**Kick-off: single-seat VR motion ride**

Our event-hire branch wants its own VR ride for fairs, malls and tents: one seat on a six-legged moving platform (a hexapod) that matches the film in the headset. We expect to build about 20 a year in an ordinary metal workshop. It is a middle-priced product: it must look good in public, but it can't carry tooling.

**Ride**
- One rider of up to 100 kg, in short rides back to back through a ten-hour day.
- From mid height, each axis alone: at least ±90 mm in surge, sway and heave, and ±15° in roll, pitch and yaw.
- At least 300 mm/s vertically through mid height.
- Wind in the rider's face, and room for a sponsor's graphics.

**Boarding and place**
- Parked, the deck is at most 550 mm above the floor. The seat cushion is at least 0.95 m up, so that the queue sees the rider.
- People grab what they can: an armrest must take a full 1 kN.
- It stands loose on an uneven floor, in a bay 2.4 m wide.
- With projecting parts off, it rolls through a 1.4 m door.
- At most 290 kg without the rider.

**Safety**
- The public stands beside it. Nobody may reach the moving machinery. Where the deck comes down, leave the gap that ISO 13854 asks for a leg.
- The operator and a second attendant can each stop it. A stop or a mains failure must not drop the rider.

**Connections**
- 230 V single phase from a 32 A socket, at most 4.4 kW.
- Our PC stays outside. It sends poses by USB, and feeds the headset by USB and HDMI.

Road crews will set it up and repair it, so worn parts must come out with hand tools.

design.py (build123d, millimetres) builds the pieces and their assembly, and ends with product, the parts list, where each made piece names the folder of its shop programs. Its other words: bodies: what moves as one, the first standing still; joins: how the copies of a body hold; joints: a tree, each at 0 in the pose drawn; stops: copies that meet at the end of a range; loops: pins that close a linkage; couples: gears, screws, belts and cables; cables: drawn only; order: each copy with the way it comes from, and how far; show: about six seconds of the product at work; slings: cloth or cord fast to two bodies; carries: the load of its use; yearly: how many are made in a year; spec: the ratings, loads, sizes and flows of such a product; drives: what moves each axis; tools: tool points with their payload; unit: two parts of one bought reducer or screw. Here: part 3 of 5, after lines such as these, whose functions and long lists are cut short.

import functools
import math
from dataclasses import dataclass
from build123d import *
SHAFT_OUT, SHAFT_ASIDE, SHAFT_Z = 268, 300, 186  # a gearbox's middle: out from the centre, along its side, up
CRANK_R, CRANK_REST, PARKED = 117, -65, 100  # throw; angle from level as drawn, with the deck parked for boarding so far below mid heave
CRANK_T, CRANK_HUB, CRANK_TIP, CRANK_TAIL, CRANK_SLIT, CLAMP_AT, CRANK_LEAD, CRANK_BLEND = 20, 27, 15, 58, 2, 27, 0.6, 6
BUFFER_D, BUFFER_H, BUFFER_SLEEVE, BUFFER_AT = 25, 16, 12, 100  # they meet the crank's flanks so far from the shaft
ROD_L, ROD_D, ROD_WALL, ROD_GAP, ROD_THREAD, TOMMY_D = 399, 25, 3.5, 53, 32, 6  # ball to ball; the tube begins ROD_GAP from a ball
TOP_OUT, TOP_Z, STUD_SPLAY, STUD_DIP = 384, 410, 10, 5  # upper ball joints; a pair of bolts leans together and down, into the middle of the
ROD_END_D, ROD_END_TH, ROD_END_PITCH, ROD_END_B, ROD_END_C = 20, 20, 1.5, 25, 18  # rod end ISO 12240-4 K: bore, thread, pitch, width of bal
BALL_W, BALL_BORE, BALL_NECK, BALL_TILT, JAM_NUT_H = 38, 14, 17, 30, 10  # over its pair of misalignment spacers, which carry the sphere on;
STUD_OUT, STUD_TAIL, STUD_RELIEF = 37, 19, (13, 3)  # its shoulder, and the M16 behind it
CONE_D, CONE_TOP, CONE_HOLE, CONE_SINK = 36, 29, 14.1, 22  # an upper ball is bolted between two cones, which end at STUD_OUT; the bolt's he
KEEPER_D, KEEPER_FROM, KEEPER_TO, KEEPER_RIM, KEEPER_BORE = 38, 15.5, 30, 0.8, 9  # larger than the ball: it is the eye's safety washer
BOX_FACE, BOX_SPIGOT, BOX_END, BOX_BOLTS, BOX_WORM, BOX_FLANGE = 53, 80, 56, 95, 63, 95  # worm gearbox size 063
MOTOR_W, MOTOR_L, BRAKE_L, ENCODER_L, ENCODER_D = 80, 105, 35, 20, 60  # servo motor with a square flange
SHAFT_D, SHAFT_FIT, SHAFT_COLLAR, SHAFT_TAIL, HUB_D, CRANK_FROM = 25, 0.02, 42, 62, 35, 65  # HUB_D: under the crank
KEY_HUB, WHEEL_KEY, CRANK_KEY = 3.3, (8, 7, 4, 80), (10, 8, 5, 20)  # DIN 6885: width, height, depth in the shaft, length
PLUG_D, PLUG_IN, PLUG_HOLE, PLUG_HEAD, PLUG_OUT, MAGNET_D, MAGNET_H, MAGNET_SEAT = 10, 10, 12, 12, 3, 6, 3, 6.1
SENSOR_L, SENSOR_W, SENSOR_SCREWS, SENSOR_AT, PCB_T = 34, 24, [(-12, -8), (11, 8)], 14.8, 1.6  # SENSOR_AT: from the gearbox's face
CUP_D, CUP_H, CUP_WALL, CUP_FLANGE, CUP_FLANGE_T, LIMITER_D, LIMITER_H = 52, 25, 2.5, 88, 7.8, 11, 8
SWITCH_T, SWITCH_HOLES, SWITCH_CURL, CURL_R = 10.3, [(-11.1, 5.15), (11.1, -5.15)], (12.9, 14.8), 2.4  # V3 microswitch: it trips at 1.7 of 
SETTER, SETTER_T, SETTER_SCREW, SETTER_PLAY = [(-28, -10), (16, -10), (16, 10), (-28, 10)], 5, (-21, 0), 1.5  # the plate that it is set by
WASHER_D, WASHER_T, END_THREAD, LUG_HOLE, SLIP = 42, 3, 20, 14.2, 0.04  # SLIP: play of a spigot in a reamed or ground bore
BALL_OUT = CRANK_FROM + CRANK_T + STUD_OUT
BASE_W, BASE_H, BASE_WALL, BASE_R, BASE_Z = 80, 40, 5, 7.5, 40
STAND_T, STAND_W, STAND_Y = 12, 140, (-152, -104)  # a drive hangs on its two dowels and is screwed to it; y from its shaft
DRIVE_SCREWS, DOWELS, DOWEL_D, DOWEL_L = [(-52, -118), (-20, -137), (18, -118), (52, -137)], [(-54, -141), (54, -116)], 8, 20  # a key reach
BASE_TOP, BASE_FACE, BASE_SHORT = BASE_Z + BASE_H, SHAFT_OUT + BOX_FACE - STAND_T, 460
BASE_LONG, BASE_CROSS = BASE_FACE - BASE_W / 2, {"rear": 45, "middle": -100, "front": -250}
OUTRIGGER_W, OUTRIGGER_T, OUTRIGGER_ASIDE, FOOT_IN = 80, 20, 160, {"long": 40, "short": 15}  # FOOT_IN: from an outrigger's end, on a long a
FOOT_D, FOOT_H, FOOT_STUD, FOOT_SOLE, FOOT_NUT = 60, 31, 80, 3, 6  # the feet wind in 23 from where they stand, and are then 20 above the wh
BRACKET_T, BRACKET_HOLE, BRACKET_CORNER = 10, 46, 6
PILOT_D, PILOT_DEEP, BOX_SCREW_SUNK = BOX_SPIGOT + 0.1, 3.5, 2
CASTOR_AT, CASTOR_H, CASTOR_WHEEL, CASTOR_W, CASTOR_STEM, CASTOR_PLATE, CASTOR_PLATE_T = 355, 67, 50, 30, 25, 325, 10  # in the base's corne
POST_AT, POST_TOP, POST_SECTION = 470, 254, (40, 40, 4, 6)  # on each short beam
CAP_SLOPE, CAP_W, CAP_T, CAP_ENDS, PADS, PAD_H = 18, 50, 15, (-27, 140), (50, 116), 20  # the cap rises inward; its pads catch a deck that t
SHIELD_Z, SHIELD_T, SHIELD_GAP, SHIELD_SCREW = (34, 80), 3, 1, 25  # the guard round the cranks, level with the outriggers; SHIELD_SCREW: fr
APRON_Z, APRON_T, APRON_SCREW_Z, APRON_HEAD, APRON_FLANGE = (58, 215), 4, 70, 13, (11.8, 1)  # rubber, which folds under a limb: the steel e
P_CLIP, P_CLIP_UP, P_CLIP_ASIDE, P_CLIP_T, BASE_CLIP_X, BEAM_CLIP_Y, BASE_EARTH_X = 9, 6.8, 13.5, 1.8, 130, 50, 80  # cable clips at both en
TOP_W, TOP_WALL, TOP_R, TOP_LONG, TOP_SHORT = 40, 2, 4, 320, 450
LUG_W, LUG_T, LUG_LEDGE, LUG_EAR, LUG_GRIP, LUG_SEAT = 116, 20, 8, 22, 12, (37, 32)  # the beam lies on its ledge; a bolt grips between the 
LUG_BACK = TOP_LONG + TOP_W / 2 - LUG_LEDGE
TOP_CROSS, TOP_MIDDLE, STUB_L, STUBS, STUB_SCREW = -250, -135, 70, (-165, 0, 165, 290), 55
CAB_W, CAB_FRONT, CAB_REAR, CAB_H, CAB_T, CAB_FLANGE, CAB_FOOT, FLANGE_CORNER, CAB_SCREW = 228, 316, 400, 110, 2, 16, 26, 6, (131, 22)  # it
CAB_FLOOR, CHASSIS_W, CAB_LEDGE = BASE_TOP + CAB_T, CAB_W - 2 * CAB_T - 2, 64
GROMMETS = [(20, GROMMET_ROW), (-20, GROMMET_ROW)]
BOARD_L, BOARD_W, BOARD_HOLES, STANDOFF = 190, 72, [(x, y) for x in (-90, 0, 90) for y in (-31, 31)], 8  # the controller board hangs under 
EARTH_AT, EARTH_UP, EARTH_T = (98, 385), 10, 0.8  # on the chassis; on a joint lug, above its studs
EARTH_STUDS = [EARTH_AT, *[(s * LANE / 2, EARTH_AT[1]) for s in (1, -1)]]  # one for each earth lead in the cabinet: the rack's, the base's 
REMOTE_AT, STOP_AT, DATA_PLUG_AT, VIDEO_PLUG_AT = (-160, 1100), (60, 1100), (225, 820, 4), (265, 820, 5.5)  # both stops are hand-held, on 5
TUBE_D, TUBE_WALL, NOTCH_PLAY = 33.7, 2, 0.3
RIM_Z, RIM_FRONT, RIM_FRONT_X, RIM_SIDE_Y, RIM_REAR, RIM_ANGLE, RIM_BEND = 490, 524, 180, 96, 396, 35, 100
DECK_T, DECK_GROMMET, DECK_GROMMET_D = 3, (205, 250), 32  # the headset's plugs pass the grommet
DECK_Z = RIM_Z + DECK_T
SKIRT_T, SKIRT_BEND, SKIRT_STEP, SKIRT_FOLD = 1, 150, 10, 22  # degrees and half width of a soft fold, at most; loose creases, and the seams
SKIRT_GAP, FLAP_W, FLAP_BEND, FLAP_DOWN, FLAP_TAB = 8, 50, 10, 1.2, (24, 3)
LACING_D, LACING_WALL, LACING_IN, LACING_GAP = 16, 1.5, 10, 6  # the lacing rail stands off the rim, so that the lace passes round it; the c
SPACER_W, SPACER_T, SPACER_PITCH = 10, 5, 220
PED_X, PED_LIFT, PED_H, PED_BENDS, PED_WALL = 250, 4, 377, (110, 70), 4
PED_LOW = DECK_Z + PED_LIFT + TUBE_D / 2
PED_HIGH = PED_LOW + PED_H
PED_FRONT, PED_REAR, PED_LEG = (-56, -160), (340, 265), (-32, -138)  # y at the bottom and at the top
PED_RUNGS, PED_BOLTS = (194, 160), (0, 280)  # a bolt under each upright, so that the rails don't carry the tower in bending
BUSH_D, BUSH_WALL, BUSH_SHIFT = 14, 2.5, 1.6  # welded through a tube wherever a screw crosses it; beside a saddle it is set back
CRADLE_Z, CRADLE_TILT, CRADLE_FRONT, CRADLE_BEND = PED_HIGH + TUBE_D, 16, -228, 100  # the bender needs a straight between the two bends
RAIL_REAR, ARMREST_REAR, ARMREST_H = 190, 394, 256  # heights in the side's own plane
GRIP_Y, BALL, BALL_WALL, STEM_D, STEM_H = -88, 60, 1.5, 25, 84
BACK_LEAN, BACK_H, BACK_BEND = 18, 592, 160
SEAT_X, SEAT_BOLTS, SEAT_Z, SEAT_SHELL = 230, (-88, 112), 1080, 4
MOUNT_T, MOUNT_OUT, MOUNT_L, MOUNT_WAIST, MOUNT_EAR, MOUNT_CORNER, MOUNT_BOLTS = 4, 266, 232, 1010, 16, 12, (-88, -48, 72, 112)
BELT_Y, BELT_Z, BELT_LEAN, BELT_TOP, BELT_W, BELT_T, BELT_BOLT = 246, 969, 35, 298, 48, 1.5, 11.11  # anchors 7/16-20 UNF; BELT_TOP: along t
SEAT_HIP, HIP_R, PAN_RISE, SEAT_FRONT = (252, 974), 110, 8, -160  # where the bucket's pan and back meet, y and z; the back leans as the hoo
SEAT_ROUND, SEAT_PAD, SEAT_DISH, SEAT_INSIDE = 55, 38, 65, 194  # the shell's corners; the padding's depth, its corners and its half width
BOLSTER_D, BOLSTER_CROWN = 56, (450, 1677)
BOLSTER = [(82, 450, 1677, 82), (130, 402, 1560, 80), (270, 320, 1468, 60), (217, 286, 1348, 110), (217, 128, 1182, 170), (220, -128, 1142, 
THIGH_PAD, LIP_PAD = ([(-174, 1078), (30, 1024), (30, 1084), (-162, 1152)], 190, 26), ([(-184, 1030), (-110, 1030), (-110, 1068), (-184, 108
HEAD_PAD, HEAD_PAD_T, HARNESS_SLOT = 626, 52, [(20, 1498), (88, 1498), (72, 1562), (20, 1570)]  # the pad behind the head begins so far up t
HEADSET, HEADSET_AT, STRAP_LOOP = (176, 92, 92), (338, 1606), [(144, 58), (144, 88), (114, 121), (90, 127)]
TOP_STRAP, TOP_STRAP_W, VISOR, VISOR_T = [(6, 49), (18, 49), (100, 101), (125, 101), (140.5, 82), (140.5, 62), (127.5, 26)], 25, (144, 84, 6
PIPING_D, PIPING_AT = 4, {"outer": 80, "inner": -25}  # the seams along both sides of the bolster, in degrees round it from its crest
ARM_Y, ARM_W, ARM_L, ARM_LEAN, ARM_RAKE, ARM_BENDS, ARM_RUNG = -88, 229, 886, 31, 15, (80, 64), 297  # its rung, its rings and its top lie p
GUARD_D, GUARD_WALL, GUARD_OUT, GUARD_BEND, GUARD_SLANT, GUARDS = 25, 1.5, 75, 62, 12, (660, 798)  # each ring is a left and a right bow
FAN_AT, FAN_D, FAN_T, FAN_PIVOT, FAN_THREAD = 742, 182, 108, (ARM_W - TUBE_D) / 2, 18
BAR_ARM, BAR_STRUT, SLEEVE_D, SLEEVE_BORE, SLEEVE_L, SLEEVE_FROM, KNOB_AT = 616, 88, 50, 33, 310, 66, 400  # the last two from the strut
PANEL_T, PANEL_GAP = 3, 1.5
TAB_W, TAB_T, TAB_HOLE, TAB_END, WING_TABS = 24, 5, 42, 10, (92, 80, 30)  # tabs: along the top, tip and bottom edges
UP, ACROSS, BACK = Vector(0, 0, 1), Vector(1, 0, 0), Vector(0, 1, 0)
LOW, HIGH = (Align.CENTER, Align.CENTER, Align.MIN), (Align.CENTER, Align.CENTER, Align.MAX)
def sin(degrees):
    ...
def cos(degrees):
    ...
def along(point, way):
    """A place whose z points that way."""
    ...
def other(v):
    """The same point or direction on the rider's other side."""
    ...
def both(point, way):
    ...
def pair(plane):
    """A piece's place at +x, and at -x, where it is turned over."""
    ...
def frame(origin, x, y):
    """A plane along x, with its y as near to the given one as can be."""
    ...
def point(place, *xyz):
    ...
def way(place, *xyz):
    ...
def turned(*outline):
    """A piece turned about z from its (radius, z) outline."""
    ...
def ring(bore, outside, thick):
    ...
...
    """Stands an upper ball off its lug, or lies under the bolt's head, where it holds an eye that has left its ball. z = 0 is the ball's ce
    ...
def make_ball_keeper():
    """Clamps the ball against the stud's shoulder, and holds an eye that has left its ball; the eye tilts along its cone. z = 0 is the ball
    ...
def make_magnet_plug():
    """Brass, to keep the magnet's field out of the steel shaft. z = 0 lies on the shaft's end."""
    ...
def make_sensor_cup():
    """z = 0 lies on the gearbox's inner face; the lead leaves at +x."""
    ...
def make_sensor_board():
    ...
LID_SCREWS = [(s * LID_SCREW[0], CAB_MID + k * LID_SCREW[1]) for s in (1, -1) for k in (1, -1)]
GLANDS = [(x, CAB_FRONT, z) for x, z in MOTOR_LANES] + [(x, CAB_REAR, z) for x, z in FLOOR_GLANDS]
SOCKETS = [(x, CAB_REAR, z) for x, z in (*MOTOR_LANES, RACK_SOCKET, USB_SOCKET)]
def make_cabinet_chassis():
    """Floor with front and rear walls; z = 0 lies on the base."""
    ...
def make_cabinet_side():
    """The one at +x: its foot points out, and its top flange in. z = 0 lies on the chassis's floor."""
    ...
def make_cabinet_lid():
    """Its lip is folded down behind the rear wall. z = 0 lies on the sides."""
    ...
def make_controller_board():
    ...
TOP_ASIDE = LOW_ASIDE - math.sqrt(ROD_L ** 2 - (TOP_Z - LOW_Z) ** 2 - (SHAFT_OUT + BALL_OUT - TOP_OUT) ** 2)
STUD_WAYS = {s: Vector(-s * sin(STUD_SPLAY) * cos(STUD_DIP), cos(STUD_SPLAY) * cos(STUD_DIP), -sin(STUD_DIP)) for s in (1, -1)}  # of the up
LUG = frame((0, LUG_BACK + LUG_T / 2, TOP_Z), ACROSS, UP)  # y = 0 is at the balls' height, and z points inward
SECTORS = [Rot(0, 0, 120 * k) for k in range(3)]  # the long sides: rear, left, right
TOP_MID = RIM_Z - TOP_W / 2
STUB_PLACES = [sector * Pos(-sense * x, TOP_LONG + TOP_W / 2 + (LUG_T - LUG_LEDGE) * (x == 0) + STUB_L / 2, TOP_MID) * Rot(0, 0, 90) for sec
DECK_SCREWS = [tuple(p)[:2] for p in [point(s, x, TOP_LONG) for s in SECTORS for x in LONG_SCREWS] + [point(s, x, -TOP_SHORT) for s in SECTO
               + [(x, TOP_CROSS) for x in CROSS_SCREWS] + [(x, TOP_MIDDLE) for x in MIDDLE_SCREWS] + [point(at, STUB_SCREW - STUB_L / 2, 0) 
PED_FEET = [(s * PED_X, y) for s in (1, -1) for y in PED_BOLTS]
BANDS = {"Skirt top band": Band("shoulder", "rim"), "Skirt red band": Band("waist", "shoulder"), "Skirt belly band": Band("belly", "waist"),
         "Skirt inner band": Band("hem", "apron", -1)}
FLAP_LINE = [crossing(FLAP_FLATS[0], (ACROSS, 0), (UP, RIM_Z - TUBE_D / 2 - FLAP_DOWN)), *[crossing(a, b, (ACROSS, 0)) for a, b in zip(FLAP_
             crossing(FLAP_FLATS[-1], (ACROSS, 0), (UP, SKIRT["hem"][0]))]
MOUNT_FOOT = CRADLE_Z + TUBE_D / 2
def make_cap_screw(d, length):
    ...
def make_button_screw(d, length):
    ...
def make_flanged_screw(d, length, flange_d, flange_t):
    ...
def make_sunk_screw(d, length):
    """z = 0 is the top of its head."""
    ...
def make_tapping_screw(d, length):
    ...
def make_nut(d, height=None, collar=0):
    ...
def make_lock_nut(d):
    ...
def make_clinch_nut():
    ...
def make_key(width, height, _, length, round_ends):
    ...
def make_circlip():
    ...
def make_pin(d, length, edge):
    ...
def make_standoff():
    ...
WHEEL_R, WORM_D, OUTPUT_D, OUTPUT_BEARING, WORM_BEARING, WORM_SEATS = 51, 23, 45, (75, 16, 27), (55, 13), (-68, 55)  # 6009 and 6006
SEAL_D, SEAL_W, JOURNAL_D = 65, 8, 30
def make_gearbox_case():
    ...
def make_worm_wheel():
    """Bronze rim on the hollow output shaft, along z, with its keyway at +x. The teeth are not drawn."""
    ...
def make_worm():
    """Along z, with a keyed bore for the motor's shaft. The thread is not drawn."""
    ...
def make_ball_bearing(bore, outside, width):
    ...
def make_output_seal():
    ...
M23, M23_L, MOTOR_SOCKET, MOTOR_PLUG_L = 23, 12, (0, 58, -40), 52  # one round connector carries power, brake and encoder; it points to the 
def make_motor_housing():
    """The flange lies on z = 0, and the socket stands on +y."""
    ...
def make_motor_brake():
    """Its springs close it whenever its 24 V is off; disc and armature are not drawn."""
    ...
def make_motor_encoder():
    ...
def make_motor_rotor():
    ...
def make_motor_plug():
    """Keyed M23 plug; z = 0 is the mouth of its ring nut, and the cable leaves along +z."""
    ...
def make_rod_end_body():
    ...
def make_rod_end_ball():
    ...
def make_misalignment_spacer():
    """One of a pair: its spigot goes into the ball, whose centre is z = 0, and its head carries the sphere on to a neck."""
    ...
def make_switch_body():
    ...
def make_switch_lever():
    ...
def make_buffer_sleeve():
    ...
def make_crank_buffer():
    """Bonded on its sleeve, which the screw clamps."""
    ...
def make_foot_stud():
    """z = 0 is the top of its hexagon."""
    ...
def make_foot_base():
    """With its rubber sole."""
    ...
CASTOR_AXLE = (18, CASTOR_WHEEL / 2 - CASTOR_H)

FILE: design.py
def make_castor_fork():
    with BuildPart() as fork:
        with BuildSketch(Plane.XZ):
            Polygon((-16, -12), (CASTOR_AXLE[0] - 7, CASTOR_AXLE[1] - 7), (CASTOR_AXLE[0] + 7, CASTOR_AXLE[1] - 7), (CASTOR_AXLE[0] + 2, -12), align=None)
        extrude(amount=CASTOR_W / 2 + 3.5, both=True)
        with Locations((0, 0, -15)):
            Box(100, CASTOR_W + 1, 100, align=HIGH, mode=Mode.SUBTRACT)
        Cylinder(25, 12, align=HIGH)  # swivel race
        Cylinder(12 / 2, CASTOR_STEM, align=LOW)
        with Locations(along((CASTOR_AXLE[0], 0, CASTOR_AXLE[1]), BACK)):
            Cylinder(4, CASTOR_W + 11)
    return fork.part


def make_castor_wheel():
    with BuildPart() as wheel:
        with Locations(along((CASTOR_AXLE[0], 0, CASTOR_AXLE[1]), BACK)):
            Cylinder(CASTOR_WHEEL / 2, CASTOR_W)
            fillet(wheel.edges().filter_by(GeomType.CIRCLE), 4)
            Hole(4.03)
    return wheel.part


def make_pad_stud():
    return turned((0, -23), (3.2, -23), (4, -22.2), (4, 0), (19, 0), (19, 2), (0, 2))


def make_pad_rubber():
    return turned((19, 0), (20, 0), (17, PAD_H - 2), (15, PAD_H), (0, PAD_H), (0, 2), (19, 2))


# ================================================================ bought: electrics
GLAND_D, GLAND_BORE, GLAND_FLATS, GLAND_H, SOCKET_THREAD, SOCKET_IN, SOCKET_L = 16, 10, 19, 23, 20, 12, 18  # the sockets mount by an M20 thread


def make_gland():
    """z = 0 lies on the wall."""
    r, bore, neck = GLAND_D / 2, GLAND_BORE / 2, GLAND_FLATS / 2 - 0.2
    blank = turned((bore, -8), (r - 0.7, -8), (r, -7.3), (r, 0), (neck, 0), (neck, GLAND_H - 7), (bore + 1.5, GLAND_H), (bore, GLAND_H))
    with BuildPart() as gland:
        add(blank)
        for z, h in ((0, 5.5), (6.5, GLAND_H - 15)):
            with BuildSketch(Plane.XY.offset(z)):
                RegularPolygon(GLAND_FLATS / 2, 6, major_radius=False)
                Circle(bore, mode=Mode.SUBTRACT)
            extrude(amount=h)
    return gland.part


def make_gland_nut(d):
    with BuildPart() as nut:
        with BuildSketch():
            RegularPolygon(d / 2 + 3, 6, major_radius=False)
            Circle(d / 2, mode=Mode.SUBTRACT)
        extrude(amount=5)
    return nut.part


def make_socket(usb=False):
    """Round panel socket with its keyed insert; z = 0 lies on the wall's outer face."""
    blank = turned((0, -SOCKET_IN), (SOCKET_THREAD / 2 - 0.7, -SOCKET_IN), (SOCKET_THREAD / 2, 0.7 - SOCKET_IN), (SOCKET_THREAD / 2, 0), (M23 / 2, 0), (M23 / 2, SOCKET_L), (0, SOCKET_L))
    with BuildPart() as socket:
        add(blank)
        with BuildSketch():
            RegularPolygon(26 / 2, 6, major_radius=False)
        extrude(amount=SOCKET_L - M23_L)
        with BuildSketch(Plane.XY.offset(SOCKET_L)):
            if usb:
                Rectangle(8.5, 7.8)
            else:
                Circle(M23 / 2 - 2)
                with Locations((0, M23 / 2 - 2)):
                    Rectangle(2, 3, mode=Mode.SUBTRACT)
        extrude(amount=-10, mode=Mode.SUBTRACT)
    return socket.part


def make_grommet(hole, bore, sheet):
    r, rim = hole / 2, 0.62 * hole
    return turned((bore / 2, 2), (bore / 2, -sheet - 2), (r - 0.5, -sheet - 2), (r + 1, -sheet - 0.5), (r + 1, -sheet), (r, -sheet), (r, 0), (rim, 0), (rim, 1), (rim - 0.7, 2))


def make_cable_clip():
    """Its screw stands on the origin; the leads run along y. Band and rubber lining are drawn as one"""
    with BuildPart() as clip:
        with Locations((-P_CLIP_ASIDE, 0)):
            Box(P_CLIP_ASIDE + 6, 12, P_CLIP_T, align=(Align.MIN, Align.CENTER, Align.MIN))
        with Locations(along((-P_CLIP_ASIDE, 0, P_CLIP_UP), BACK)):
            Cylinder(P_CLIP_UP, 12)
            Hole(P_CLIP / 2)
        Hole(5.3 / 2)
    return clip.part


HEADSET_LEAD, TIE_T, TIE_W, TIES = 5, 1.3, 4.8, (200, 400)
LEAD_ON_TUBE = (TUBE_D + HEADSET_LEAD) / 2 + 0.2


def make_cable_tie():
    """Round the back hoop, whose axis is z, and the headset's lead at +x."""
    with BuildPart() as tie:
        with BuildSketch():
            for grow, mode in ((TIE_T, Mode.ADD), (0, Mode.SUBTRACT)):
                big, small = TUBE_D / 2 + grow, HEADSET_LEAD / 2 + 0.2 + grow
                turn = math.degrees(math.acos((big - small) / LEAD_ON_TUBE))
                x, y = cos(turn), sin(turn)
                with BuildLine():
                    ThreePointArc((big * x, big * y), (-big, 0), (big * x, -big * y))
                    Line((big * x, -big * y), (LEAD_ON_TUBE + small * x, -small * y))
                    ThreePointArc((LEAD_ON_TUBE + small * x, -small * y), (LEAD_ON_TUBE + small, 0), (LEAD_ON_TUBE + small * x, small * y))
                    Line((LEAD_ON_TUBE + small * x, small * y), (big * x, big * y))
                make_face(mode=mode)
        extrude(amount=TIE_W)
    return tie.part


STATION, STATION_H, STATION_KEY = 68, 53, 44


def make_station_box(keyed):
    with BuildPart() as box:
        with BuildSketch():
            with Locations((keyed * STATION_KEY / 2, 0)):
                RectangleRounded(STATION + keyed * STATION_KEY, STATION, 6)
        extrude(amount=STATION_H)
        fillet(box.edges().group_by(Axis.Z)[-1], 3)
        with Locations(along((0, -STATION / 2, 16), -BACK)):
            Cylinder(9, 14, align=LOW)  # gland
    return box.part


def make_stop_button():
    return turned((0, 0), (14.8, 0), (14.8, 11), (11, 11), (11, 20), (20, 22), (20, 33), (15, 38), (0, 39))


def make_key_switch():
    with BuildPart() as switch:
        Cylinder(15, 9, align=LOW)
        Cylinder(9.5, 12, align=LOW)
        with Locations(along((0, 0, 26), BACK)):
            Cylinder(12, 2.5)  # the key's bow
        Box(8, 2.5, 18, align=LOW)
    return switch.part


def make_earth_lug():
    """Ring terminal M4; its barrel points along -y."""
    with BuildPart() as lug:
        Cylinder(4, EARTH_T, align=LOW)
        Box(4, 8, EARTH_T, align=(Align.CENTER, Align.MAX, Align.MIN))
        Hole(4.3 / 2)
        with Locations(along((0, -6, 2.5), -BACK)):
            Cylinder(2.5, 9, align=LOW)
    return lug.part


def make_lead_plug(body, shell):
    """USB type A or HDMI type A, from the width and height of its moulding and of its shell; along y from its cable."""
    with BuildPart() as plug:
        Box(body[0], 30, body[1], align=(Align.CENTER, Align.MIN, Align.CENTER))
        fillet(plug.edges().filter_by(Axis.Y), 2)
        Box(shell[0], 42, shell[1], align=(Align.CENTER, Align.MIN, Align.CENTER))
    return plug.part

# ================================================================ bought: fans, seat, belt, balls, headset
def make_fan_housing():
    """Blows along +z; its pivot bosses lie along x."""
    r, h = FAN_D / 2, FAN_T / 2
    with BuildPart() as housing:
        with BuildSketch(Plane.XZ):
            with BuildLine():
                Polyline((0, -h), (42, -h), (62, 4 - h))
                ThreePointArc((62, 4 - h), (r - 9, 17 - h), (r, -14))
                Polyline((r, -14), (r, h - 12), (r - 8, h - 4), (26, h), (0, h), (0, h - 3), (26, h - 3), (r - 9, h - 7), (r - 3, h - 13), (r - 3, -14))
                ThreePointArc((r - 3, -14), (r - 11, 19.3 - h), (61.5, 7 - h))
                Polyline((61.5, 7 - h), (42, 3 - h), (34, 3 - h), (32, -6), (4, -6), (4, -30), (0, -30), (0, -h))
            make_face()
        revolve(axis=Axis.Z)
        for z, inner, count, deep in ((-h, 66, 48, h - 18), (h - 9, 30, 36, 9)):  # ribbed basket behind, grille in front
            outer = r + 2 if z < 0 else r - 11
            with BuildSketch(Plane.XY.offset(z)):
                with PolarLocations(0, count):
                    Polygon(*[(radius, s * (radius * math.pi / count - 1.6)) for radius, s in ((inner, -1), (outer, -1), (outer, 1), (inner, 1))], align=None)
            extrude(amount=deep, mode=Mode.SUBTRACT)
        with BuildSketch(Plane.XY.offset(-h)):
            for radius in (59, 50):
                Circle(radius + 2.5)
                Circle(radius - 2.5, mode=Mode.SUBTRACT)
            with PolarLocations(0, 3, angular_range=180):
                Rectangle(FAN_D, 4, mode=Mode.SUBTRACT)
        extrude(amount=10, mode=Mode.SUBTRACT)
        with Locations(*[along((s * FAN_PIVOT, 0, 0), ACROSS * s) for s in (1, -1)]):
            Cylinder(9, FAN_THREAD + 2, align=HIGH)
            Cylinder(8 / 2, FAN_THREAD, align=HIGH, mode=Mode.SUBTRACT)
    return housing.part


def make_fan_impeller():
    with BuildPart() as impeller:
        with Locations((0, 0, -5.5)):
            Cylinder(24, 40, align=LOW)
        fillet(impeller.edges().group_by(Axis.Z)[-1], 8)
        with Locations((0, 0, -29.5)):
            Cylinder(3.96, 25, align=LOW)
        for k in range(3):
            with BuildSketch(Plane(Rot(0, 0, 120 * k) * Pos(48, 0, 18) * Rot(28, 0, 0))):
                Ellipse(31, 36)
            extrude(amount=1, both=True)
    return impeller.part


def make_ball():
    with BuildPart() as ball:
        Sphere(BALL / 2)
        Sphere(BALL / 2 - BALL_WALL, mode=Mode.SUBTRACT)
        Cylinder(2, BALL, align=HIGH, mode=Mode.SUBTRACT)  # vent, inside the stem
    return ball.part


SEAT_BACK = frame((0, *SEAT_HIP), ACROSS, BACK_PLANE.y_dir)  # y runs up the shell's back, and z to the rider
ROLL = Tube(Plane.XY, [Vector(0, *BOLSTER_CROWN)] + [Vector(row[:3]) for row in BOLSTER], [row[3] for row in BOLSTER[:-1]])
SEAT_REACH = 500  # more than the bucket's depth


def seat_side(inset):
    """Pan, hip and back of the bucket, seen from the side and so far inside the shell."""
    pan, back = Vector(-cos(PAN_RISE), sin(PAN_RISE)), Vector(sin(BACK_LEAN), cos(BACK_LEAN))
    hip = Vector(SEAT_HIP) + (pan + back) * inset / sin(pan.get_angle(back))
    with BuildSketch(Plane.YZ) as side:
        Polygon(hip, hip + back * 2 * SEAT_REACH, hip + back * 2 * SEAT_REACH + pan * SEAT_REACH, hip + pan * SEAT_REACH, align=None)
        fillet(side.vertices().sort_by_distance(hip)[0], HIP_R - inset)
    return side.sketch


def seat_corners(body, side):
    """The edges where the bucket's walls meet its pan, hip and back."""
    spine = Wire(side.edges().sort_by_distance((0, *SEAT_HIP))[:3])
    return [edge for edge in body.edges() if (abs(edge.center().X) > 1 or edge.center().Z > SEAT_Z + SEAT_REACH)
            and all(spine.distance_to((0, p.Y, p.Z)) < 0.01 for p in (edge @ 0, edge @ 0.5, edge @ 1))]


@functools.cache
def seat_tub(inset):
    """All that lies so far inside the shell, whose edge runs in the bolster."""
    half, side = [tuple(SEAT_BACK.to_local_coords(p))[:2] for p in ROLL.corners[1:5]], seat_side(inset)
    half.append((half[-1][0], -SEAT_REACH))
    with BuildPart() as tub:
        with BuildSketch(SEAT_BACK.offset(-SEAT_SHELL)) as front:
            Polygon(*half[::-1], *[(-x, y) for x, y in half], align=None)
            for (x, y), radius in zip(half, ROLL.radii[:4]):
                fillet([corner for corner in front.vertices() if math.dist((abs(corner.X), corner.Y), (x, y)) < 0.01], radius)
            offset(amount=SEAT_SHELL - inset, kind=Kind.INTERSECTION)
        extrude(amount=2 * SEAT_REACH)
        extrude(side, amount=SEAT_REACH, both=True, mode=Mode.INTERSECT)
        fillet(seat_corners(tub, side), SEAT_ROUND - inset)
    return tub.part


def seat_trim(body, *pads):
    """Cut back to the bolster, with the slots for a harness."""
    roll, crest = make_seat_bolster(), [(p.Y, p.Z) for a, middle, b, _, _ in ROLL.bends()[:-1] for p in (a, middle, b)]
    with BuildPart() as trimmed:
        add(body)
        with BuildSketch(Plane.YZ):
            Polygon((crest[0][0], 2 * SEAT_Z), (-SEAT_REACH, 2 * SEAT_Z), (-SEAT_REACH, 0), (SEAT_FRONT, 0), (SEAT_FRONT, crest[-1][1]), *crest[-2::-1], align=None)
        extrude(amount=SEAT_REACH, both=True, mode=Mode.SUBTRACT)
        with BuildSketch(Plane.XZ) as slots:
            Polygon(*HARNESS_SLOT, align=None)
            fillet(slots.vertices(), 16)
            mirror(about=Plane.YZ)
        extrude(amount=-2 * SEAT_REACH, mode=Mode.SUBTRACT)
        for pad in pads:
            add(pad)
        add(roll, mode=Mode.SUBTRACT)
    return trimmed.part


@functools.cache
def make_seat_shell():
    body = seat_trim(seat_tub(0) - seat_tub(SEAT_SHELL))
    with BuildPart() as shell:
        add(body)
        with Locations(*[along((s * SEAT_X, y, SEAT_Z), ACROSS * s) for s in (1, -1) for y in SEAT_BOLTS]):
            Cylinder(15, 26, align=HIGH)  # side mounts
            Cylinder(8 / 2, 18, align=HIGH, mode=Mode.SUBTRACT)
    return shell.part


@functools.cache
def make_seat_padding():
    """Lines the shell, dished for the rider, with a pad behind the head."""
    side, lining = seat_side(SEAT_PAD), seat_tub(SEAT_SHELL)
    with BuildPart() as dish:
        extrude(side, amount=SEAT_INSIDE, both=True)
        fillet([edge for edge in seat_corners(dish, side) if abs(edge.center().X) > 1], SEAT_DISH)
    with BuildPart() as head:
        with Locations(Location(SEAT_BACK) * Pos(0, HEAD_PAD, 2 * SEAT_SHELL)):
            Box(SEAT_REACH, SEAT_REACH, HEAD_PAD_T - 2 * SEAT_SHELL, align=(Align.CENTER, Align.MIN, Align.MIN))
        fillet(head.edges().filter_by(Axis.X).sort_by(Axis.Y)[0], HEAD_PAD_T / 3)
    return seat_trim(lining - dish.part, head.part & seat_tub(2 * SEAT_SHELL))


def seat_cord(d, beside=Vector()):
    """A round cord along the bolster's middle, or so far beside it at the crown, from one front end to the other. A seam ends at the last bend."""
    with BuildPart() as cord:
        with BuildLine() as path:
            at = ROLL.corners[0] + beside
            for a, middle, b, angle, _ in ROLL.bends():
                turns = [beside.rotate(Axis((0, 0, 0), (middle - a).cross(b - middle)), angle * k / 2) for k in range(3)]
                Line(at, a + beside)
                at, beside = ThreePointArc(*[p + v for p, v in zip((a, middle, b), turns)]) @ 1, turns[-1]
            if not beside.length:
                Line(at, ROLL.corners[-1])
        with BuildSketch(Plane(path.wire() @ 0, z_dir=ACROSS)):
            Circle(d / 2)
        sweep(path=path.wire())
        mirror(about=Plane.YZ)
    return cord.part


@functools.cache
def make_seat_bolster():
    roll = seat_cord(BOLSTER_D)
    with BuildPart() as bolster:
        add(roll)
        fillet(bolster.faces().filter_by(GeomType.PLANE).edges(), BOLSTER_D / 4)
    return bolster.part


def make_seat_piping(seam):
    """Sewn into a seam of the bolster."""
    return seat_cord(PIPING_D, (SEAT_BACK.z_dir * cos(PIPING_AT[seam]) + SEAT_BACK.y_dir * sin(PIPING_AT[seam])) * BOLSTER_D / 2)


def seat_pad(side, half, rounding, *under):
    """A pad that beds on the bucket's other parts."""
    with BuildPart() as pad:
        with BuildSketch(Plane.YZ):
            Polygon(*side, align=None)
        extrude(amount=half, both=True)
        fillet(pad.edges(), rounding)
        for part in under:
            add(part, mode=Mode.SUBTRACT)
    return pad.part


def make_seat_cushion():
    """The loose thigh cushion, between the bolster's ends."""
    return seat_pad(*THIGH_PAD, make_seat_padding(), seat_pad(*LIP_PAD))


def make_seat_lip():
    """The pad over the pan's front edge."""
    return seat_pad(*LIP_PAD, make_seat_shell(), make_seat_padding())


BELT_OUT, BELT_LOW, BUCKLE = 254, 37, (170, 240)  # the belt is drawn upright from its anchors, and leans forward about them


def belt_strip(corners, width, thick):
    """Webbing or a steel strap through corners (x, z), across y."""
    return folded(corners, thick, 1, Plane.XZ, width / 2)


def make_belt_webbing():
    x = SEAT_X + MOUNT_T + 3
    return belt_strip([(-BELT_OUT, BUCKLE[1]), (-BELT_OUT, BELT_TOP - 12), (12 - BELT_OUT, BELT_TOP), (BELT_OUT - 12, BELT_TOP), (BELT_OUT, BELT_TOP - 12), (BELT_OUT, BELT_LOW + 90),
                       (x, BELT_LOW + 40), (x, BELT_LOW - 15)], BELT_W, BELT_T)


def make_belt_anchor():
    """z = 0 lies on the seat bracket, at the bolt; y is up."""
    with BuildPart() as anchor:
        with BuildSketch() as flat:
            Polygon((-14, -14), (14, -14), (BELT_W / 2 + 3, 24), (BELT_W / 2 + 3, 44), (-BELT_W / 2 - 3, 44), (-BELT_W / 2 - 3, 24), align=None)
            fillet(flat.vertices(), 5)
            Circle(6, mode=Mode.SUBTRACT)
        extrude(amount=3)
    return anchor.part


def make_belt_buckle():
    x = SEAT_X + MOUNT_T + 3
    stalk = belt_strip([(-x, BELT_LOW - 15), (-x, BELT_LOW + 40), (-BELT_OUT, BELT_LOW + 90), (-BELT_OUT, BUCKLE[0] + 10)], 24, 3)
    with BuildPart() as buckle:
        with Locations((-BELT_OUT - 7, 0, BUCKLE[0])):
            Box(26, BELT_W + 4, BUCKLE[1] - BUCKLE[0], align=LOW)
        fillet(buckle.edges(), 4)
        add(stalk)
    return buckle.part


def make_belt_button():
    with BuildPart() as button:
        with Locations((-BELT_OUT - 10, 0, BUCKLE[1])):
            Box(12, BELT_W - 10, 7, align=LOW)
        fillet(button.edges().group_by(Axis.Z)[-1], 2)
    return button.part


def make_headset():
    """Faces -y, about its middle."""
    w, d, h = HEADSET
    with BuildPart() as headset:
        for y, grow in ((d / 2, 4), (0, 4), (8 - d / 2, 0), (-d / 2, -16)):
            with BuildSketch(Plane.XZ.offset(-y)):
                RectangleRounded(w + grow, h + grow, 20)
        loft(ruled=True)
        with Locations((0, d / 2 + 95, 0)):
            Cylinder(120, 2 * h, mode=Mode.SUBTRACT)  # for the face
        with Locations((0, -14, h / 2)):
            Box(26, 40, 10)  # cable cover
        above, below, high = VISOR
        with BuildSketch(Plane.XZ.offset(d / 2)) as visor:
            Polygon((-below / 2, -high / 2), (below / 2, -high / 2), (above / 2, high / 2), (-above / 2, high / 2), align=None)
            fillet(visor.vertices(), 4)
        extrude(amount=VISOR_T)
        with Locations((0, -d / 2, high / 2)):
            Box(26, 2 * VISOR_T + 4, 24, align=Align.CENTER)  # the cable cover's nose
        with Locations(*both((w / 2, -6, 0), ACROSS)):
            Cylinder(15, 5, align=LOW)  # the strap's hinges, with the dials for the eyes' distance
            Cylinder(7, 7, align=LOW)
    return headset.part


def make_headset_strap():
    """Elastic bands round the head and over it, slipped over the headrest."""
    w, d, _ = HEADSET
    half = [(w / 2 + 3, d / 2 - 35), (w / 2 + 3, d / 2 - 8), *STRAP_LOOP]
    with BuildPart() as strap:
        with BuildSketch(Plane.XY.offset(-2)):
            with BuildLine():
                FilletPolyline(*half, *[(-x, y) for x, y in half[::-1]], radius=14)
                offset(amount=1, kind=Kind.INTERSECTION)
            make_face()
        extrude(amount=30, dir=UP)
        with BuildSketch(Plane.YZ):
            with BuildLine():
                FilletPolyline(*TOP_STRAP, radius=8)
                offset(amount=0.9, kind=Kind.INTERSECTION)
            make_face()
        extrude(amount=TOP_STRAP_W / 2, both=True)
    return strap.part


# ================================================================ where each copy stands
@dataclass
class Leg:
    """sense is +1 or -1 for the two mirrored legs of a long side."""
    sector: Location
    sense: int

    @property
    def box(self):
        return self.sector * Pos(self.sense * SHAFT_ASIDE, SHAFT_OUT, SHAFT_Z) * Rot(0, 0, 90 + 90 * self.sense)

    @property
    def out(self):
        return way(self.sector, 0, 1, 0)

    def flat(self, out, angle=0):
        """For plates that stand square to the shaft: x toward the motor, turned up by angle."""
        return Location(frame(self.box.position + self.out * out, way(self.box, 1, 0, 0), UP)) * Rot(0, 0, angle)

    def axial(self, out, x=0, y=0, sense=1, angle=0):
        """For pieces along the shaft: z outward, or inward."""
        at = self.flat(out, angle)
        return Location(Plane(point(at, x, y), way(at, 1, 0, 0), self.out * sense))

    def on_crank(self, out, x=0, sense=1):
        return self.axial(out, x, 0, sense, CRANK_REST)

    @property
    def worm(self):
        return self.box * Location(Plane((0, 0, -BOX_WORM), BACK, ACROSS))

    @property
    def low(self):
        return self.on_crank(BALL_OUT, CRANK_R).position

    @property
    def top(self):
        return point(self.sector, self.sense * TOP_ASIDE, TOP_OUT, TOP_Z)

    @property
    def stud(self):
        return way(self.sector, *STUD_WAYS[self.sense])

    def on_top(self, out, sense=1):
        return along(self.top + self.stud * out, self.stud * sense)

    def eye(self, upper):
        """z points away from the rod, y outward."""
        run = (self.top - self.low).normalized() * (1 if upper else -1)
        return Location(Plane(self.top if upper else self.low, (self.stud if upper else self.out).cross(run).normalized(), run))


LEGS = [Leg(sector, sense) for sector in SECTORS for sense in (1, -1)]
BRACKET_OUT, BASE_MID, CRANK_MID = BOX_FACE + BRACKET_T, BASE_Z + BASE_H / 2, CRANK_FROM + CRANK_T / 2
SWITCH_MID, BRACKETS = BRACKET_OUT + SETTER_T + SWITCH_T / 2, {1: "Gearbox bracket", -1: "Gearbox bracket mirrored"}
CORNERS = [s * Rot(0, 0, -90) for s in SECTORS]  # the short sides, x outward: front, rear right, rear left
OUTRIGGER_PLACES = {name: pair(arm.plane)[:1 + arm.foot] for name, arm in OUTRIGGERS.items()}
FEET = [point(at, *arm.foot_at) for name, arm in OUTRIGGERS.items() if arm.foot for at in OUTRIGGER_PLACES[name]]
CASTORS = [at * Pos(CASTOR_AT, 0, BASE_TOP - CASTOR_PLATE_T) * Rot(0, 0, 180) for at in CORNERS]
CAPS = [at * Location(frame((POST_AT, 0, POST_TOP), (-cos(CAP_SLOPE), 0, sin(CAP_SLOPE)), -BACK)) for at in CORNERS]
CUPS = [Location(Plane(leg.box.position - leg.out * BOX_FACE, way(leg.box, 1, 0, 0), -leg.out)) for leg in LEGS]
SENSORS = [cup * Pos(0, 0, SENSOR_AT + PCB_T) * Rot(180, 0, 0) for cup in CUPS]
MOTORS = [leg.worm * Pos(0, 0, BOX_FLANGE) * Rot(0, 180, 0) for leg in LEGS]
CAB_GLANDS = [along((x, y + CAB_T * (y == CAB_FRONT), z), BACK) for x, y, z in GLANDS]  # the front ones have their domes inside, clear of the rear motors
CAB_SOCKETS = [along(at, BACK) for at in SOCKETS]
CAB_TOP = CAB_FLOOR + CAB_H
BOARD = Location(Plane((0, CAB_MID, CAB_TOP - STANDOFF), ACROSS, -UP))
BELT = Pos(0, BELT_Y, BELT_Z) * Rot(BELT_LEAN, 0, 0)
ARMS, BACKS = pair(ARM), pair(BACK_PLANE)
ARM_UPRIGHT = [ARMS[0], ARMS[1] * Rot(0, 180, 0)]
GRIP, KNOB = armrest(GRIP_Y), BAR_FROM + BAR_WAY * KNOB_AT
STEMS = [at for p, host in ((GRIP, BACK), (KNOB, BAR_WAY)) for at in pair(frame(p, UP - host * (UP.dot(host) / host.dot(host)), host))]
TAB_PLACES = [frame(on_back(p) - BACK_PLANE.z_dir * (PANEL_T + TAB_T) / 2, on_back(inward) - BACK_PLANE.origin, on_back((-inward.Y, inward.X)) - BACK_PLANE.origin) for p, inward in TAB_FEET]
EARTHS = [Pos(*EARTH_AT, CAB_FLOOR), Location(Plane((0, LUG_BACK, TOP_Z + EARTH_UP), ACROSS, -BACK)),
          Pos(BASE_EARTH_X, BASE_CROSS["rear"], BASE_TOP) * Rot(0, 0, 180), *[Pos(x, y, CAB_FLOOR) for x, y in EARTH_STUDS[1:]]]  # chassis, top frame, base, and twice more the chassis
SPACERS = [frame(p, outward(facing) * LACING_IN + UP * (RIM_Z - LACING_Z), UP) for facing, p in stations(SIDES, LACING_OFF, LACING_Z, LACING_BENDS, SPACER_PITCH)]
SEAT_PARTS = ("Seat shell", "Seat padding", "Seat bolster", "Seat cushion", "Seat lip", "Seat outer piping", "Seat inner piping")
HOOP_OUT = on_back(BACK_OUT) - BACK_PLANE.origin


def tube_places(name):
    return pair(TUBES[name].plane)


def on_switches(out, holes):
    """Places of the screws at those holes of every limit switch."""
    return [leg.axial(out, *tuple(point(at, *hole))[:2]) for leg in LEGS for at in switch_places() for hole in holes]


def sides(items):
    """(point, direction) at +x gives places at +x, then at -x."""
    places = [both(p, direction) for p, direction in items]
    return [at[side] for side in (0, 1) for at in places]


def upright(origin, x, z):
    """A piece that is the same on both sides of its own XZ plane, at +x and at -x."""
    return [Location(Plane(origin, x, z)), Location(Plane(other(origin), other(x), other(z)))]


# Each bush: its middle, and the way to its screw's head
BUSHES = {"Pedestal side": [(Vector(PED_X, y, PED_HIGH), UP) for y in MOUNT_BOLTS], "Cradle side": [(Vector(PED_X, y, CRADLE_Z), UP) for y in MOUNT_BOLTS],
          "Cradle strut": [(BAR_FROM - BAR_WAY * (BUSH_SHIFT + 0.2), -BAR_WAY)], "Back hoop": [(on_back(p) - HOOP_OUT * BUSH_SHIFT, -HOOP_OUT) for p in WING_BOLTS], "Arm": FAN_SCREWS}
CLIPS = upright(Vector(BASE_CLIP_X, BASE_CROSS["rear"], BASE_TOP), ACROSS, UP) + upright(Vector(PED_X, BEAM_CLIP_Y, RIM_Z - TOP_W), ACROSS, -UP)


def screws_in(tube):
    return sides([(p + out * TUBE_D / 2, out) for p, out in BUSHES[tube]])


AT = {
    "Base long beam": [s * Pos(0, BASE_LONG, BASE_MID) for s in SECTORS],
    "Base short beam": [s * Rot(0, 0, 180) * Pos(0, BASE_SHORT, BASE_MID) for s in SECTORS],
    **OUTRIGGER_PLACES,
    **{f"Base {name} beam": [Pos(0, y, BASE_MID)] for name, y in BASE_CROSS.items()},
    "Park post": [at * Location(frame((POST_AT, 0, (BASE_TOP + POST_TOP) / 2), UP, -ACROSS)) for at in CORNERS],
    "Post cap": [at * Pos(0, 0, CAP_T / 2) for at in CAPS],
    **{name: [at * Pos(x, 0, CAP_T) for at in CAPS for x in PADS] for name in ("Park pad stud", "Park pad")},
    **{name: [Pos(p.X, p.Y, FOOT_H) for p in FEET] for name in ("Foot stud", "Foot base")},
    "Foot nut": [Pos(p.X, p.Y, BASE_TOP - OUTRIGGER_T - FOOT_NUT) for p in FEET],
    "Castor plate": [at * Pos(0, 0, BASE_TOP - CASTOR_PLATE_T / 2) for at in CORNERS],
    "Castor fork": CASTORS,
    "Castor wheel": CASTORS,
    "Castor nut": [at * Pos(0, 0, CASTOR_PLATE_T) for at in CASTORS],
    **{f"{wall} {side}": [Location()] for wall in WALLS for side in ("left", "right")},
    "Apron screw": sides([(p + outward(facing) * APRON_T, outward(facing)) for facing, p in APRON_SCREWS]),
    "Guard screw": [at * screw_at * Pos(0, 0, SHIELD_T) for name, arm in OUTRIGGERS.items() for at in OUTRIGGER_PLACES[name] for screw_at in arm.screws],
    "Drive stand": [leg.flat(BOX_FACE - STAND_T / 2) for leg in LEGS],
    "Drive dowel": [leg.axial(BOX_FACE - STAND_T, x, y) for leg in LEGS for x, y in DOWELS],
    **{name: [Location(Plane(leg.flat(BOX_FACE).position, UP.cross(leg.out), leg.out)) for leg in LEGS if leg.sense == sense] for sense, name in BRACKETS.items()},
    "Drive screw": [leg.axial(BRACKET_OUT, x, y) for leg in LEGS for x, y in DRIVE_SCREWS],
    "Gearbox case": [leg.box for leg in LEGS],
    "Worm wheel": [leg.on_crank(0) for leg in LEGS],
    "Worm": [leg.worm for leg in LEGS],
    "Output bearing": [leg.axial(s * OUTPUT_BEARING[2], sense=s) for leg in LEGS for s in (1, -1)],
    "Output seal": [leg.axial(s * (BOX_END - SEAL_W - 1), sense=s) for leg in LEGS for s in (1, -1)],
    "Worm bearing": [leg.worm * Pos(0, 0, z) for leg in LEGS for z in WORM_SEATS],
    "Motor housing": MOTORS,
    "Motor rotor": MOTORS,
    "Motor brake": [at * Pos(0, 0, -MOTOR_L) for at in MOTORS],
    "Motor encoder": [at * Pos(0, 0, -MOTOR_L - BRAKE_L) for at in MOTORS],
    "Motor plug": [at * along(MOTOR_SOCKET, -UP) for at in MOTORS],
    "Gearbox screw": [leg.axial(BRACKET_OUT - BOX_SCREW_SUNK, x, y) for leg in LEGS for x, y in BOX_HOLES],
    "Crank shaft": [leg.on_crank(0) for leg in LEGS],
    **{name: [leg.on_crank(middle, floor) * Rot(0, 90, 0) for leg in LEGS] for name, (floor, _, middle, _) in zip(("Wheel key", "Crank key"), KEYWAYS)},
    "Circlip": [leg.on_crank(-BOX_END, sense=-1) for leg in LEGS],
    "Magnet plug": [leg.on_crank(-SHAFT_TAIL, sense=-1) for leg in LEGS],
    "Sensor magnet": [leg.on_crank(MAGNET_H - SHAFT_TAIL - PLUG_OUT, sense=-1) for leg in LEGS],
    "Sensor cup": CUPS,
    "Sensor board": SENSORS,
    "Sensor screw": [at * Pos(x, y, PCB_T) for at in SENSORS for x, y in SENSOR_SCREWS],
    "Cup limiter": [at * Pos(x, y) for at in CUPS for x, y in BOX_HOLES[::2]],
    "Cup screw": [at * Pos(x, y, LIMITER_H) for at in CUPS for x, y in BOX_HOLES[::2]],
    "Crank": [leg.flat(CRANK_MID, CRANK_REST) for leg in LEGS],
    "Clamp screw": [leg.flat(CRANK_MID, CRANK_REST) * along((-CLAMP_AT, -CRANK_HUB, 0), -BACK) for leg in LEGS],
    "End washer": [leg.on_crank(CRANK_FROM + CRANK_T) for leg in LEGS],
    "End screw": [leg.on_crank(CRANK_FROM + CRANK_T + WASHER_T) for leg in LEGS],
    **{name: [leg.flat(SWITCH_MID) * at for leg in LEGS for at in switch_places()] for name in ("Limit switch", "Limit switch lever")},
    "Switch screw": on_switches(SWITCH_MID + SWITCH_T / 2, SWITCH_HOLES),
    "Switch plate": [leg.flat(BRACKET_OUT + SETTER_T / 2) * at for leg in LEGS for at in switch_places()],
    "Setting screw": on_switches(BRACKET_OUT + SETTER_T, [SETTER_SCREW]),
    **{name: [leg.axial(BRACKET_OUT + up, p.X, p.Y) for leg in LEGS for p in BUFFERS] for name, up in (("Crank buffer", 0), ("Buffer sleeve", 0), ("Buffer screw", BUFFER_H))},
    "Push rod": [leg.eye(False) * Rot(180, 0, 0) * Pos(0, 0, ROD_GAP) for leg in LEGS],
    "Lower eye": [leg.eye(False) for leg in LEGS],
    "Upper eye": [leg.eye(True) for leg in LEGS],
    "Lower ball": [leg.on_crank(BALL_OUT, CRANK_R) * Rot(90, 0, 0) for leg in LEGS],
    "Upper ball": [leg.on_top(0) * Rot(90, 0, 0) for leg in LEGS],
    "Ball spacer": [leg.on_crank(BALL_OUT, CRANK_R, s) for leg in LEGS for s in (1, -1)] + [leg.on_top(0, s) for leg in LEGS for s in (1, -1)],
    "Lower jam nut": [leg.eye(False) * Pos(0, 0, -ROD_GAP) for leg in LEGS],
    "Upper jam nut": [leg.eye(True) * Pos(0, 0, -ROD_GAP) for leg in LEGS],
    "Crank stud": [leg.on_crank(BALL_OUT, CRANK_R, -1) for leg in LEGS],
    "Ball cone": [leg.on_top(0, s) for leg in LEGS for s in (-1, 1)],
    "Lug bolt": [leg.on_top(CONE_TOP) for leg in LEGS],
    **{name: [leg.on_crank(BALL_OUT + out, CRANK_R) for leg in LEGS] for name, out in (("Ball keeper", 0), ("Keeper screw", KEEPER_TO))},
    "Lug nut": [leg.on_top(-STUD_OUT - LUG_GRIP, -1) for leg in LEGS],
    "Cabinet chassis": [Pos(0, 0, BASE_TOP)],
    "Cabinet side": [Pos(0, CAB_MID, CAB_FLOOR) * Rot(0, 0, turn) * Pos(0, -CAB_MID) for turn in (0, 180)],
    "Cabinet lid": [Pos(0, 0, CAB_TOP)],
    "Lid screw": [Pos(x, y, CAB_TOP + CAB_T) for x, y in LID_SCREWS],
    "Clinch nut": [along((x, y, z), -UP) for places, z in ((LID_SCREWS, CAB_TOP - CAB_T), (EARTH_STUDS, BASE_TOP)) for x, y in places],
    "Cabinet screw": [Pos(x, y, CAB_FLOOR + CAB_T) for x, y in CAB_SCREWS],
    "Earth lug": EARTHS,
    "Earth screw": [at * Pos(0, 0, EARTH_T) for at in EARTHS],
    "Controller board": [BOARD],
    "Standoff": [BOARD * Pos(x, y, -STANDOFF) for x, y in BOARD_HOLES],
    "Board screw": [BOARD * Pos(x, y, z) * Rot(turn, 0, 0) for z, turn in ((-STANDOFF - CAB_T, 180), (PCB_T, 0)) for x, y in BOARD_HOLES],
    "Cable gland": CAB_GLANDS,
    "Gland nut": [at * Pos(0, 0, -CAB_T - 5) for at in CAB_GLANDS],
    "Motor socket": CAB_SOCKETS[:-2],
    "Rack socket": CAB_SOCKETS[-2:-1],
    "Data socket": CAB_SOCKETS[-1:],
    "Socket nut": [at * Pos(0, 0, -CAB_T - 5) for at in CAB_SOCKETS],
    "Cabinet grommet": [along((x, CAB_FRONT, z), -BACK) for x, z in GROMMETS],
    "Cable clip": CLIPS,
    "Base clip screw": [at * Pos(0, 0, P_CLIP_T) for at in CLIPS[:2]],

    "Remote box": [Pos(*REMOTE_AT)],
    "Remote stop button": [Pos(*REMOTE_AT, STATION_H)],
    "Remote key switch": [Pos(REMOTE_AT[0] + STATION_KEY + 2, REMOTE_AT[1], STATION_H)],
    "Stop box": [Pos(*STOP_AT)],
    "Stop button": [Pos(*STOP_AT, STATION_H)],
    "Data plug": [Pos(*DATA_PLUG_AT)],
    "Video plug": [Pos(*VIDEO_PLUG_AT)],
    "Top long beam": [s * Pos(0, TOP_LONG, TOP_MID) for s in SECTORS],
    "Top short beam": [s * Rot(0, 0, 180) * Pos(0, TOP_SHORT, TOP_MID) for s in SECTORS],
    "Top front beam": [Pos(0, TOP_CROSS, TOP_MID)],
    "Top middle beam": [Pos(0, TOP_MIDDLE, TOP_MID)],
    "Seat beam": pair(frame((PED_X, SEAT_BEAM_MID, TOP_MID), BACK, -ACROSS)),
    "Crush tube": [Pos(x, y, RIM_Z - TOP_W) for x, y in PED_FEET],
    "Deck stub": STUB_PLACES,
    "Joint lug": [s * Location(LUG) for s in SECTORS],
    "Clip screw": [at * Pos(0, 0, P_CLIP_T) for at in CLIPS[2:]],
    "Deck": [Pos(0, 0, RIM_Z)],
    **{name: tube_places(name) for name in ("Rim half", "Lacing rail")},
    "Rail spacer": [pair(at)[side] for side in (0, 1) for at in SPACERS],
    "Deck screw": [Pos(x, y, DECK_Z) for x, y in DECK_SCREWS],
    "Deck grommet": [Pos(*DECK_GROMMET, DECK_Z)],
    "Skirt flap": [Location()],
    "Flap tab": [Location(frame(FLAP_LINE[0], ACROSS, FLAP_LINE[1] - FLAP_LINE[0])) * Pos(0, 0, SKIRT_T + FLAP_TAB[1] / 2)],
    **{name: [Location()] for name in (*BANDS, *SEAT_PARTS)},
    **{name: [BELT] for name in ("Belt webbing", "Belt buckle", "Belt button")},
    **{name: tube_places(name) for name in ("Pedestal side", "Pedestal leg", "Mid rail", "Arm", "Arm rung", "Side bar", "Wing frame")},
    **{name: tube_places(name)[:1] for name in ("Cradle front tube", "Cradle rear tube", "Elbow tube", "Back hoop")},
    **{f"{name} {side}": [at] for name in ("Cradle side", "Cradle strut") for side, at in zip(("left", "right"), tube_places(name))},
    "Front rung": [Location(TUBES["Front rung"].plane), Pos(0, PED_LEG[1] - PED_LEG[0], PED_H) * Location(TUBES["Front rung"].plane)],
    "Rear rung": [Pos(0, y - PED_RUNGS[0], z - PED_LOW) * Location(TUBES["Rear rung"].plane) for y, z in PED_RUNG_AT[2:]],
    "Ball cap": sides([(PED_SIDE[0], -BACK), (PED_SIDE[-1], -BACK)]),
    **{name: [Pos(s * PED_X, y, DECK_Z) for s in (1, -1)] for name, y in zip(("Pedestal boss", "Pedestal foot"), PED_BOLTS)},
    "Pedestal washer": [along((x, y, RIM_Z - TOP_W), -UP) for x, y in PED_FEET],
    "Pedestal bolt": [along((x, y, RIM_Z - TOP_W - 2.5), -UP) for x, y in PED_FEET],
    "Tube bush": [at for bushes in BUSHES.values() for at in sides([(p - out * TUBE_D / 2, out) for p, out in bushes])],
    "End cap": sides([(on_side(RAIL_REAR, 0), BACK), (armrest(ARMREST_REAR), BACK)]),
    "Ball stem": STEMS,
    "Ball": [at * along((STEM_H, 0, 0), ACROSS) for at in STEMS],
    **{f"Seat bracket {side}": [Pos(s * SEAT_X, 0, MOUNT_FOOT)] for side, s in (("left", 1), ("right", -1))},
    "Cradle bolt": sides([((PED_X, y, MOUNT_FOOT + MOUNT_T), UP) for y in MOUNT_BOLTS]),
    "Cradle nut": sides([((PED_X, y, PED_HIGH - TUBE_D / 2), -UP) for y in MOUNT_BOLTS]),
    "Seat screw": sides([((SEAT_X + MOUNT_T, y, SEAT_Z), ACROSS) for y in SEAT_BOLTS]),
    "Belt anchor": [BELT * Location(Plane((s * (SEAT_X + MOUNT_T), 0, 0), BACK * s, ACROSS * s)) for s in (1, -1)],
    "Belt bolt": both((SEAT_X + MOUNT_T + 3, BELT_Y, BELT_Z), ACROSS),
    "Belt nut": both((SEAT_X, BELT_Y, BELT_Z), -ACROSS),
    **{name: [Pos(0, *HEADSET_AT)] for name in ("Headset", "Headset strap")},
    "Arm socket": [upright(arm_foot(leg), -ARM.x_dir, ARM.y_dir)[side] for side in (0, 1) for leg in (1, -1)],
    "Arm screw": sides([(p + out * TUBE_D / 2, out) for p, out in ARM_SCREWS]),
    **{f"Fan guard {hand}": [arm * Pos(0, y) * Rot(0, 0, -ARM_RAKE) * Rot(turn, 0, 0) for arm in ARMS for y in GUARDS] for hand, turn in (("left", 90), ("right", -90))},
    **{name: [arm * Pos(0, FAN_AT) for arm in ARM_UPRIGHT] for name in ("Fan housing", "Fan impeller")},
    "Fan screw": screws_in("Arm"),
    "Bar plug": upright(BAR_FROM, (STRUT_WAY - BAR_WAY * STRUT_WAY.dot(BAR_WAY)).normalized(), BAR_WAY),
    "Bar screw": screws_in("Cradle strut"),
    "Sleeve": both(BAR_FROM + BAR_WAY * SLEEVE_FROM, BAR_WAY),
    **{name: upright(on_back(p), on_back((-leg.Y, leg.X)) - BACK_PLANE.origin, on_back(leg) - BACK_PLANE.origin) for name, (p, leg) in WING_LEGS.items()},
    "Wing tab": [pair(at)[side] for side in (0, 1) for at in TAB_PLACES],
    "Wing panel": BACKS,
    "Panel screw": sides([(on_back(p + inward * TAB_HOLE) + BACK_PLANE.z_dir * PANEL_T / 2, BACK_PLANE.z_dir) for p, inward in TAB_FEET]),
    "Wing screw": screws_in("Back hoop"),
    "Cable tie": [Location(Plane(on_back(hoop_at(h)), -BACK_PLANE.z_dir, HOOP_WAY)) for h in TIES],
}


def placed(name, piece):
    return [at * piece for at in AT[name]]


if __name__ == "__main__":
    assembly = Compound(children=[
        *placed("Base long beam", make_base_long_beam()),  # Base long beam
        *placed("Base short beam", make_base_short_beam()),  # Base short beam
        *placed("Outrigger", make_outrigger()),  # Outrigger
        *placed("Side outrigger", make_side_outrigger()),  # Side outrigger
        *placed("Corner outrigger", make_corner_outrigger()),  # Corner outrigger
        *placed("Front outrigger", make_front_outrigger()),  # Front outrigger
        *placed("Base rear beam", make_base_rear_beam()),  # Base rear beam
        *placed("Base middle beam", make_base_middle_beam()),  # Base middle beam
        *placed("Base front beam", make_base_front_beam()),  # Base front beam
        *placed("Park post", make_park_post()),  # Park post
        *placed("Post cap", make_post_cap()),  # Post cap
        *placed("Crank guard left", make_crank_guard_left()),  # Crank guard left
        *placed("Crank guard right", make_crank_guard_right()),  # Crank guard right
        *placed("Guard screw", make_button_screw(6, 12)),  # Guard screw
        *placed("Guard apron left", make_guard_apron_left()),  # Guard apron left
        *placed("Guard apron right", make_guard_apron_right()),  # Guard apron right
        *placed("Apron screw", make_flanged_screw(5, 8, *APRON_FLANGE)),  # Apron screw
        *placed("Castor plate", make_castor_plate()),  # Castor plate
        *placed("Gearbox bracket", make_gearbox_bracket()),  # Gearbox bracket
        *placed("Gearbox bracket mirrored", make_gearbox_bracket_mirrored()),  # Gearbox bracket mirrored
        *placed("Drive stand", make_drive_stand()),  # Drive stand
        *placed("Drive dowel", make_pin(DOWEL_D, DOWEL_L, 0.8)),  # Drive dowel
        *placed("Drive screw", make_sunk_screw(10, 20)),  # Drive screw
        *placed("Foot stud", make_foot_stud()),  # Foot stud
        *placed("Foot base", make_foot_base()),  # Foot base
        *placed("Foot nut", make_nut(12, FOOT_NUT)),  # Foot nut
        *placed("Castor fork", make_castor_fork()),  # Castor fork
        *placed("Castor wheel", make_castor_wheel()),  # Castor wheel
        *placed("Castor nut", make_lock_nut(12)),  # Castor nut
        *placed("Park pad stud", make_pad_stud()),  # Park pad stud
        *placed("Park pad", make_pad_rubber()),  # Park pad
        *placed("Gearbox case", make_gearbox_case()),  # Gearbox case
        *placed("Worm wheel", make_worm_wheel()),  # Worm wheel
        *placed("Worm", make_worm()),  # Worm
        *placed("Output bearing", make_ball_bearing(OUTPUT_D, *OUTPUT_BEARING[:2])),  # Output bearing
        *placed("Output seal", make_output_seal()),  # Output seal
        *placed("Worm bearing", make_ball_bearing(JOURNAL_D, *WORM_BEARING)),  # Worm bearing
        *placed("Motor housing", make_motor_housing()),  # Motor housing
        *placed("Motor brake", make_motor_brake()),  # Motor brake
        *placed("Motor encoder", make_motor_encoder()),  # Motor encoder
        *placed("Motor plug", make_motor_plug()),  # Motor plug
        *placed("Motor rotor", make_motor_rotor()),  # Motor rotor
        *placed("Gearbox screw", make_sunk_screw(8, 20)),  # Gearbox screw
        *placed("Crank shaft", make_crank_shaft()),  # Crank shaft
        *placed("Wheel key", make_key(*WHEEL_KEY, True)),  # Wheel key
        *placed("Crank key", make_key(*CRANK_KEY, False)),  # Crank key
        *placed("Circlip", make_circlip()),  # Circlip
        *placed("Magnet plug", make_magnet_plug()),  # Magnet plug
        *placed("Sensor magnet", make_pin(MAGNET_D, MAGNET_H, 0.3)),  # Sensor magnet
        *placed("Sensor cup", make_sensor_cup()),  # Sensor cup
        *placed("Sensor board", make_sensor_board()),  # Sensor board
        *placed("Sensor screw", make_tapping_screw(2.2, 6.5)),  # Sensor screw
        *placed("Cup limiter", ring(8.4, LIMITER_D, LIMITER_H)),  # Cup limiter
        *placed("Cup screw", make_button_screw(8, 20)),  # Cup screw
        *placed("Crank", make_crank()),  # Crank
        *placed("Clamp screw", make_cap_screw(10, 50)),  # Clamp screw
        *placed("End washer", make_end_washer()),  # End washer
        *placed("End screw", make_button_screw(8, 20)),  # End screw
        *placed("Limit switch", make_switch_body()),  # Limit switch
        *placed("Limit switch lever", make_switch_lever()),  # Limit switch lever
        *placed("Switch screw", make_cap_screw(3, 14)),  # Switch screw
        *placed("Switch plate", make_switch_plate()),  # Switch plate
        *placed("Setting screw", make_button_screw(5, 12)),  # Setting screw
        *placed("Crank buffer", make_crank_buffer()),  # Crank buffer
        *placed("Buffer sleeve", make_buffer_sleeve()),  # Buffer sleeve
        *placed("Buffer screw", make_button_screw(8, 25)),  # Buffer screw
        *placed("Push rod", make_push_rod()),  # Push rod
        *placed("Lower eye", make_rod_end_body()),  # Lower eye
        *placed("Upper eye", make_rod_end_body()),  # Upper eye
        *placed("Lower ball", make_rod_end_ball()),  # Lower ball
        *placed("Upper ball", make_rod_end_ball()),  # Upper ball
        *placed("Ball spacer", make_misalignment_spacer()),  # Ball spacer
        *placed("Lower jam nut", make_nut(ROD_END_TH, JAM_NUT_H)),  # Lower jam nut
        *placed("Upper jam nut", make_nut(ROD_END_TH, JAM_NUT_H)),  # Upper jam nut
        *placed("Crank stud", make_crank_stud()),  # Crank stud
        *placed("Ball cone", make_ball_cone()),  # Ball cone
        *placed("Lug bolt", make_cap_screw(14, 100)),  # Lug bolt
        *placed("Ball keeper", make_ball_keeper()),  # Ball keeper
        *placed("Keeper screw", make_sunk_screw(8, 30)),  # Keeper screw
        *placed("Lug nut", make_lock_nut(14)),  # Lug nut
        *placed("Cabinet chassis", make_cabinet_chassis()),  # Cabinet chassis
        *placed("Cabinet side", make_cabinet_side()),  # Cabinet side
        *placed("Cabinet lid", make_cabinet_lid()),  # Cabinet lid
        *placed("Lid screw", make_cap_screw(4, 8)),  # Lid screw
        *placed("Clinch nut", make_clinch_nut()),  # Clinch nut
        *placed("Cabinet screw", make_cap_screw(6, 12)),  # Cabinet screw
        *placed("Earth lug", make_earth_lug()),  # Earth lug
        *placed("Earth screw", make_cap_screw(4, 6)),  # Earth screw
        *placed("Controller board", make_controller_board()),  # Controller board
        *placed("Standoff", make_standoff()),  # Standoff
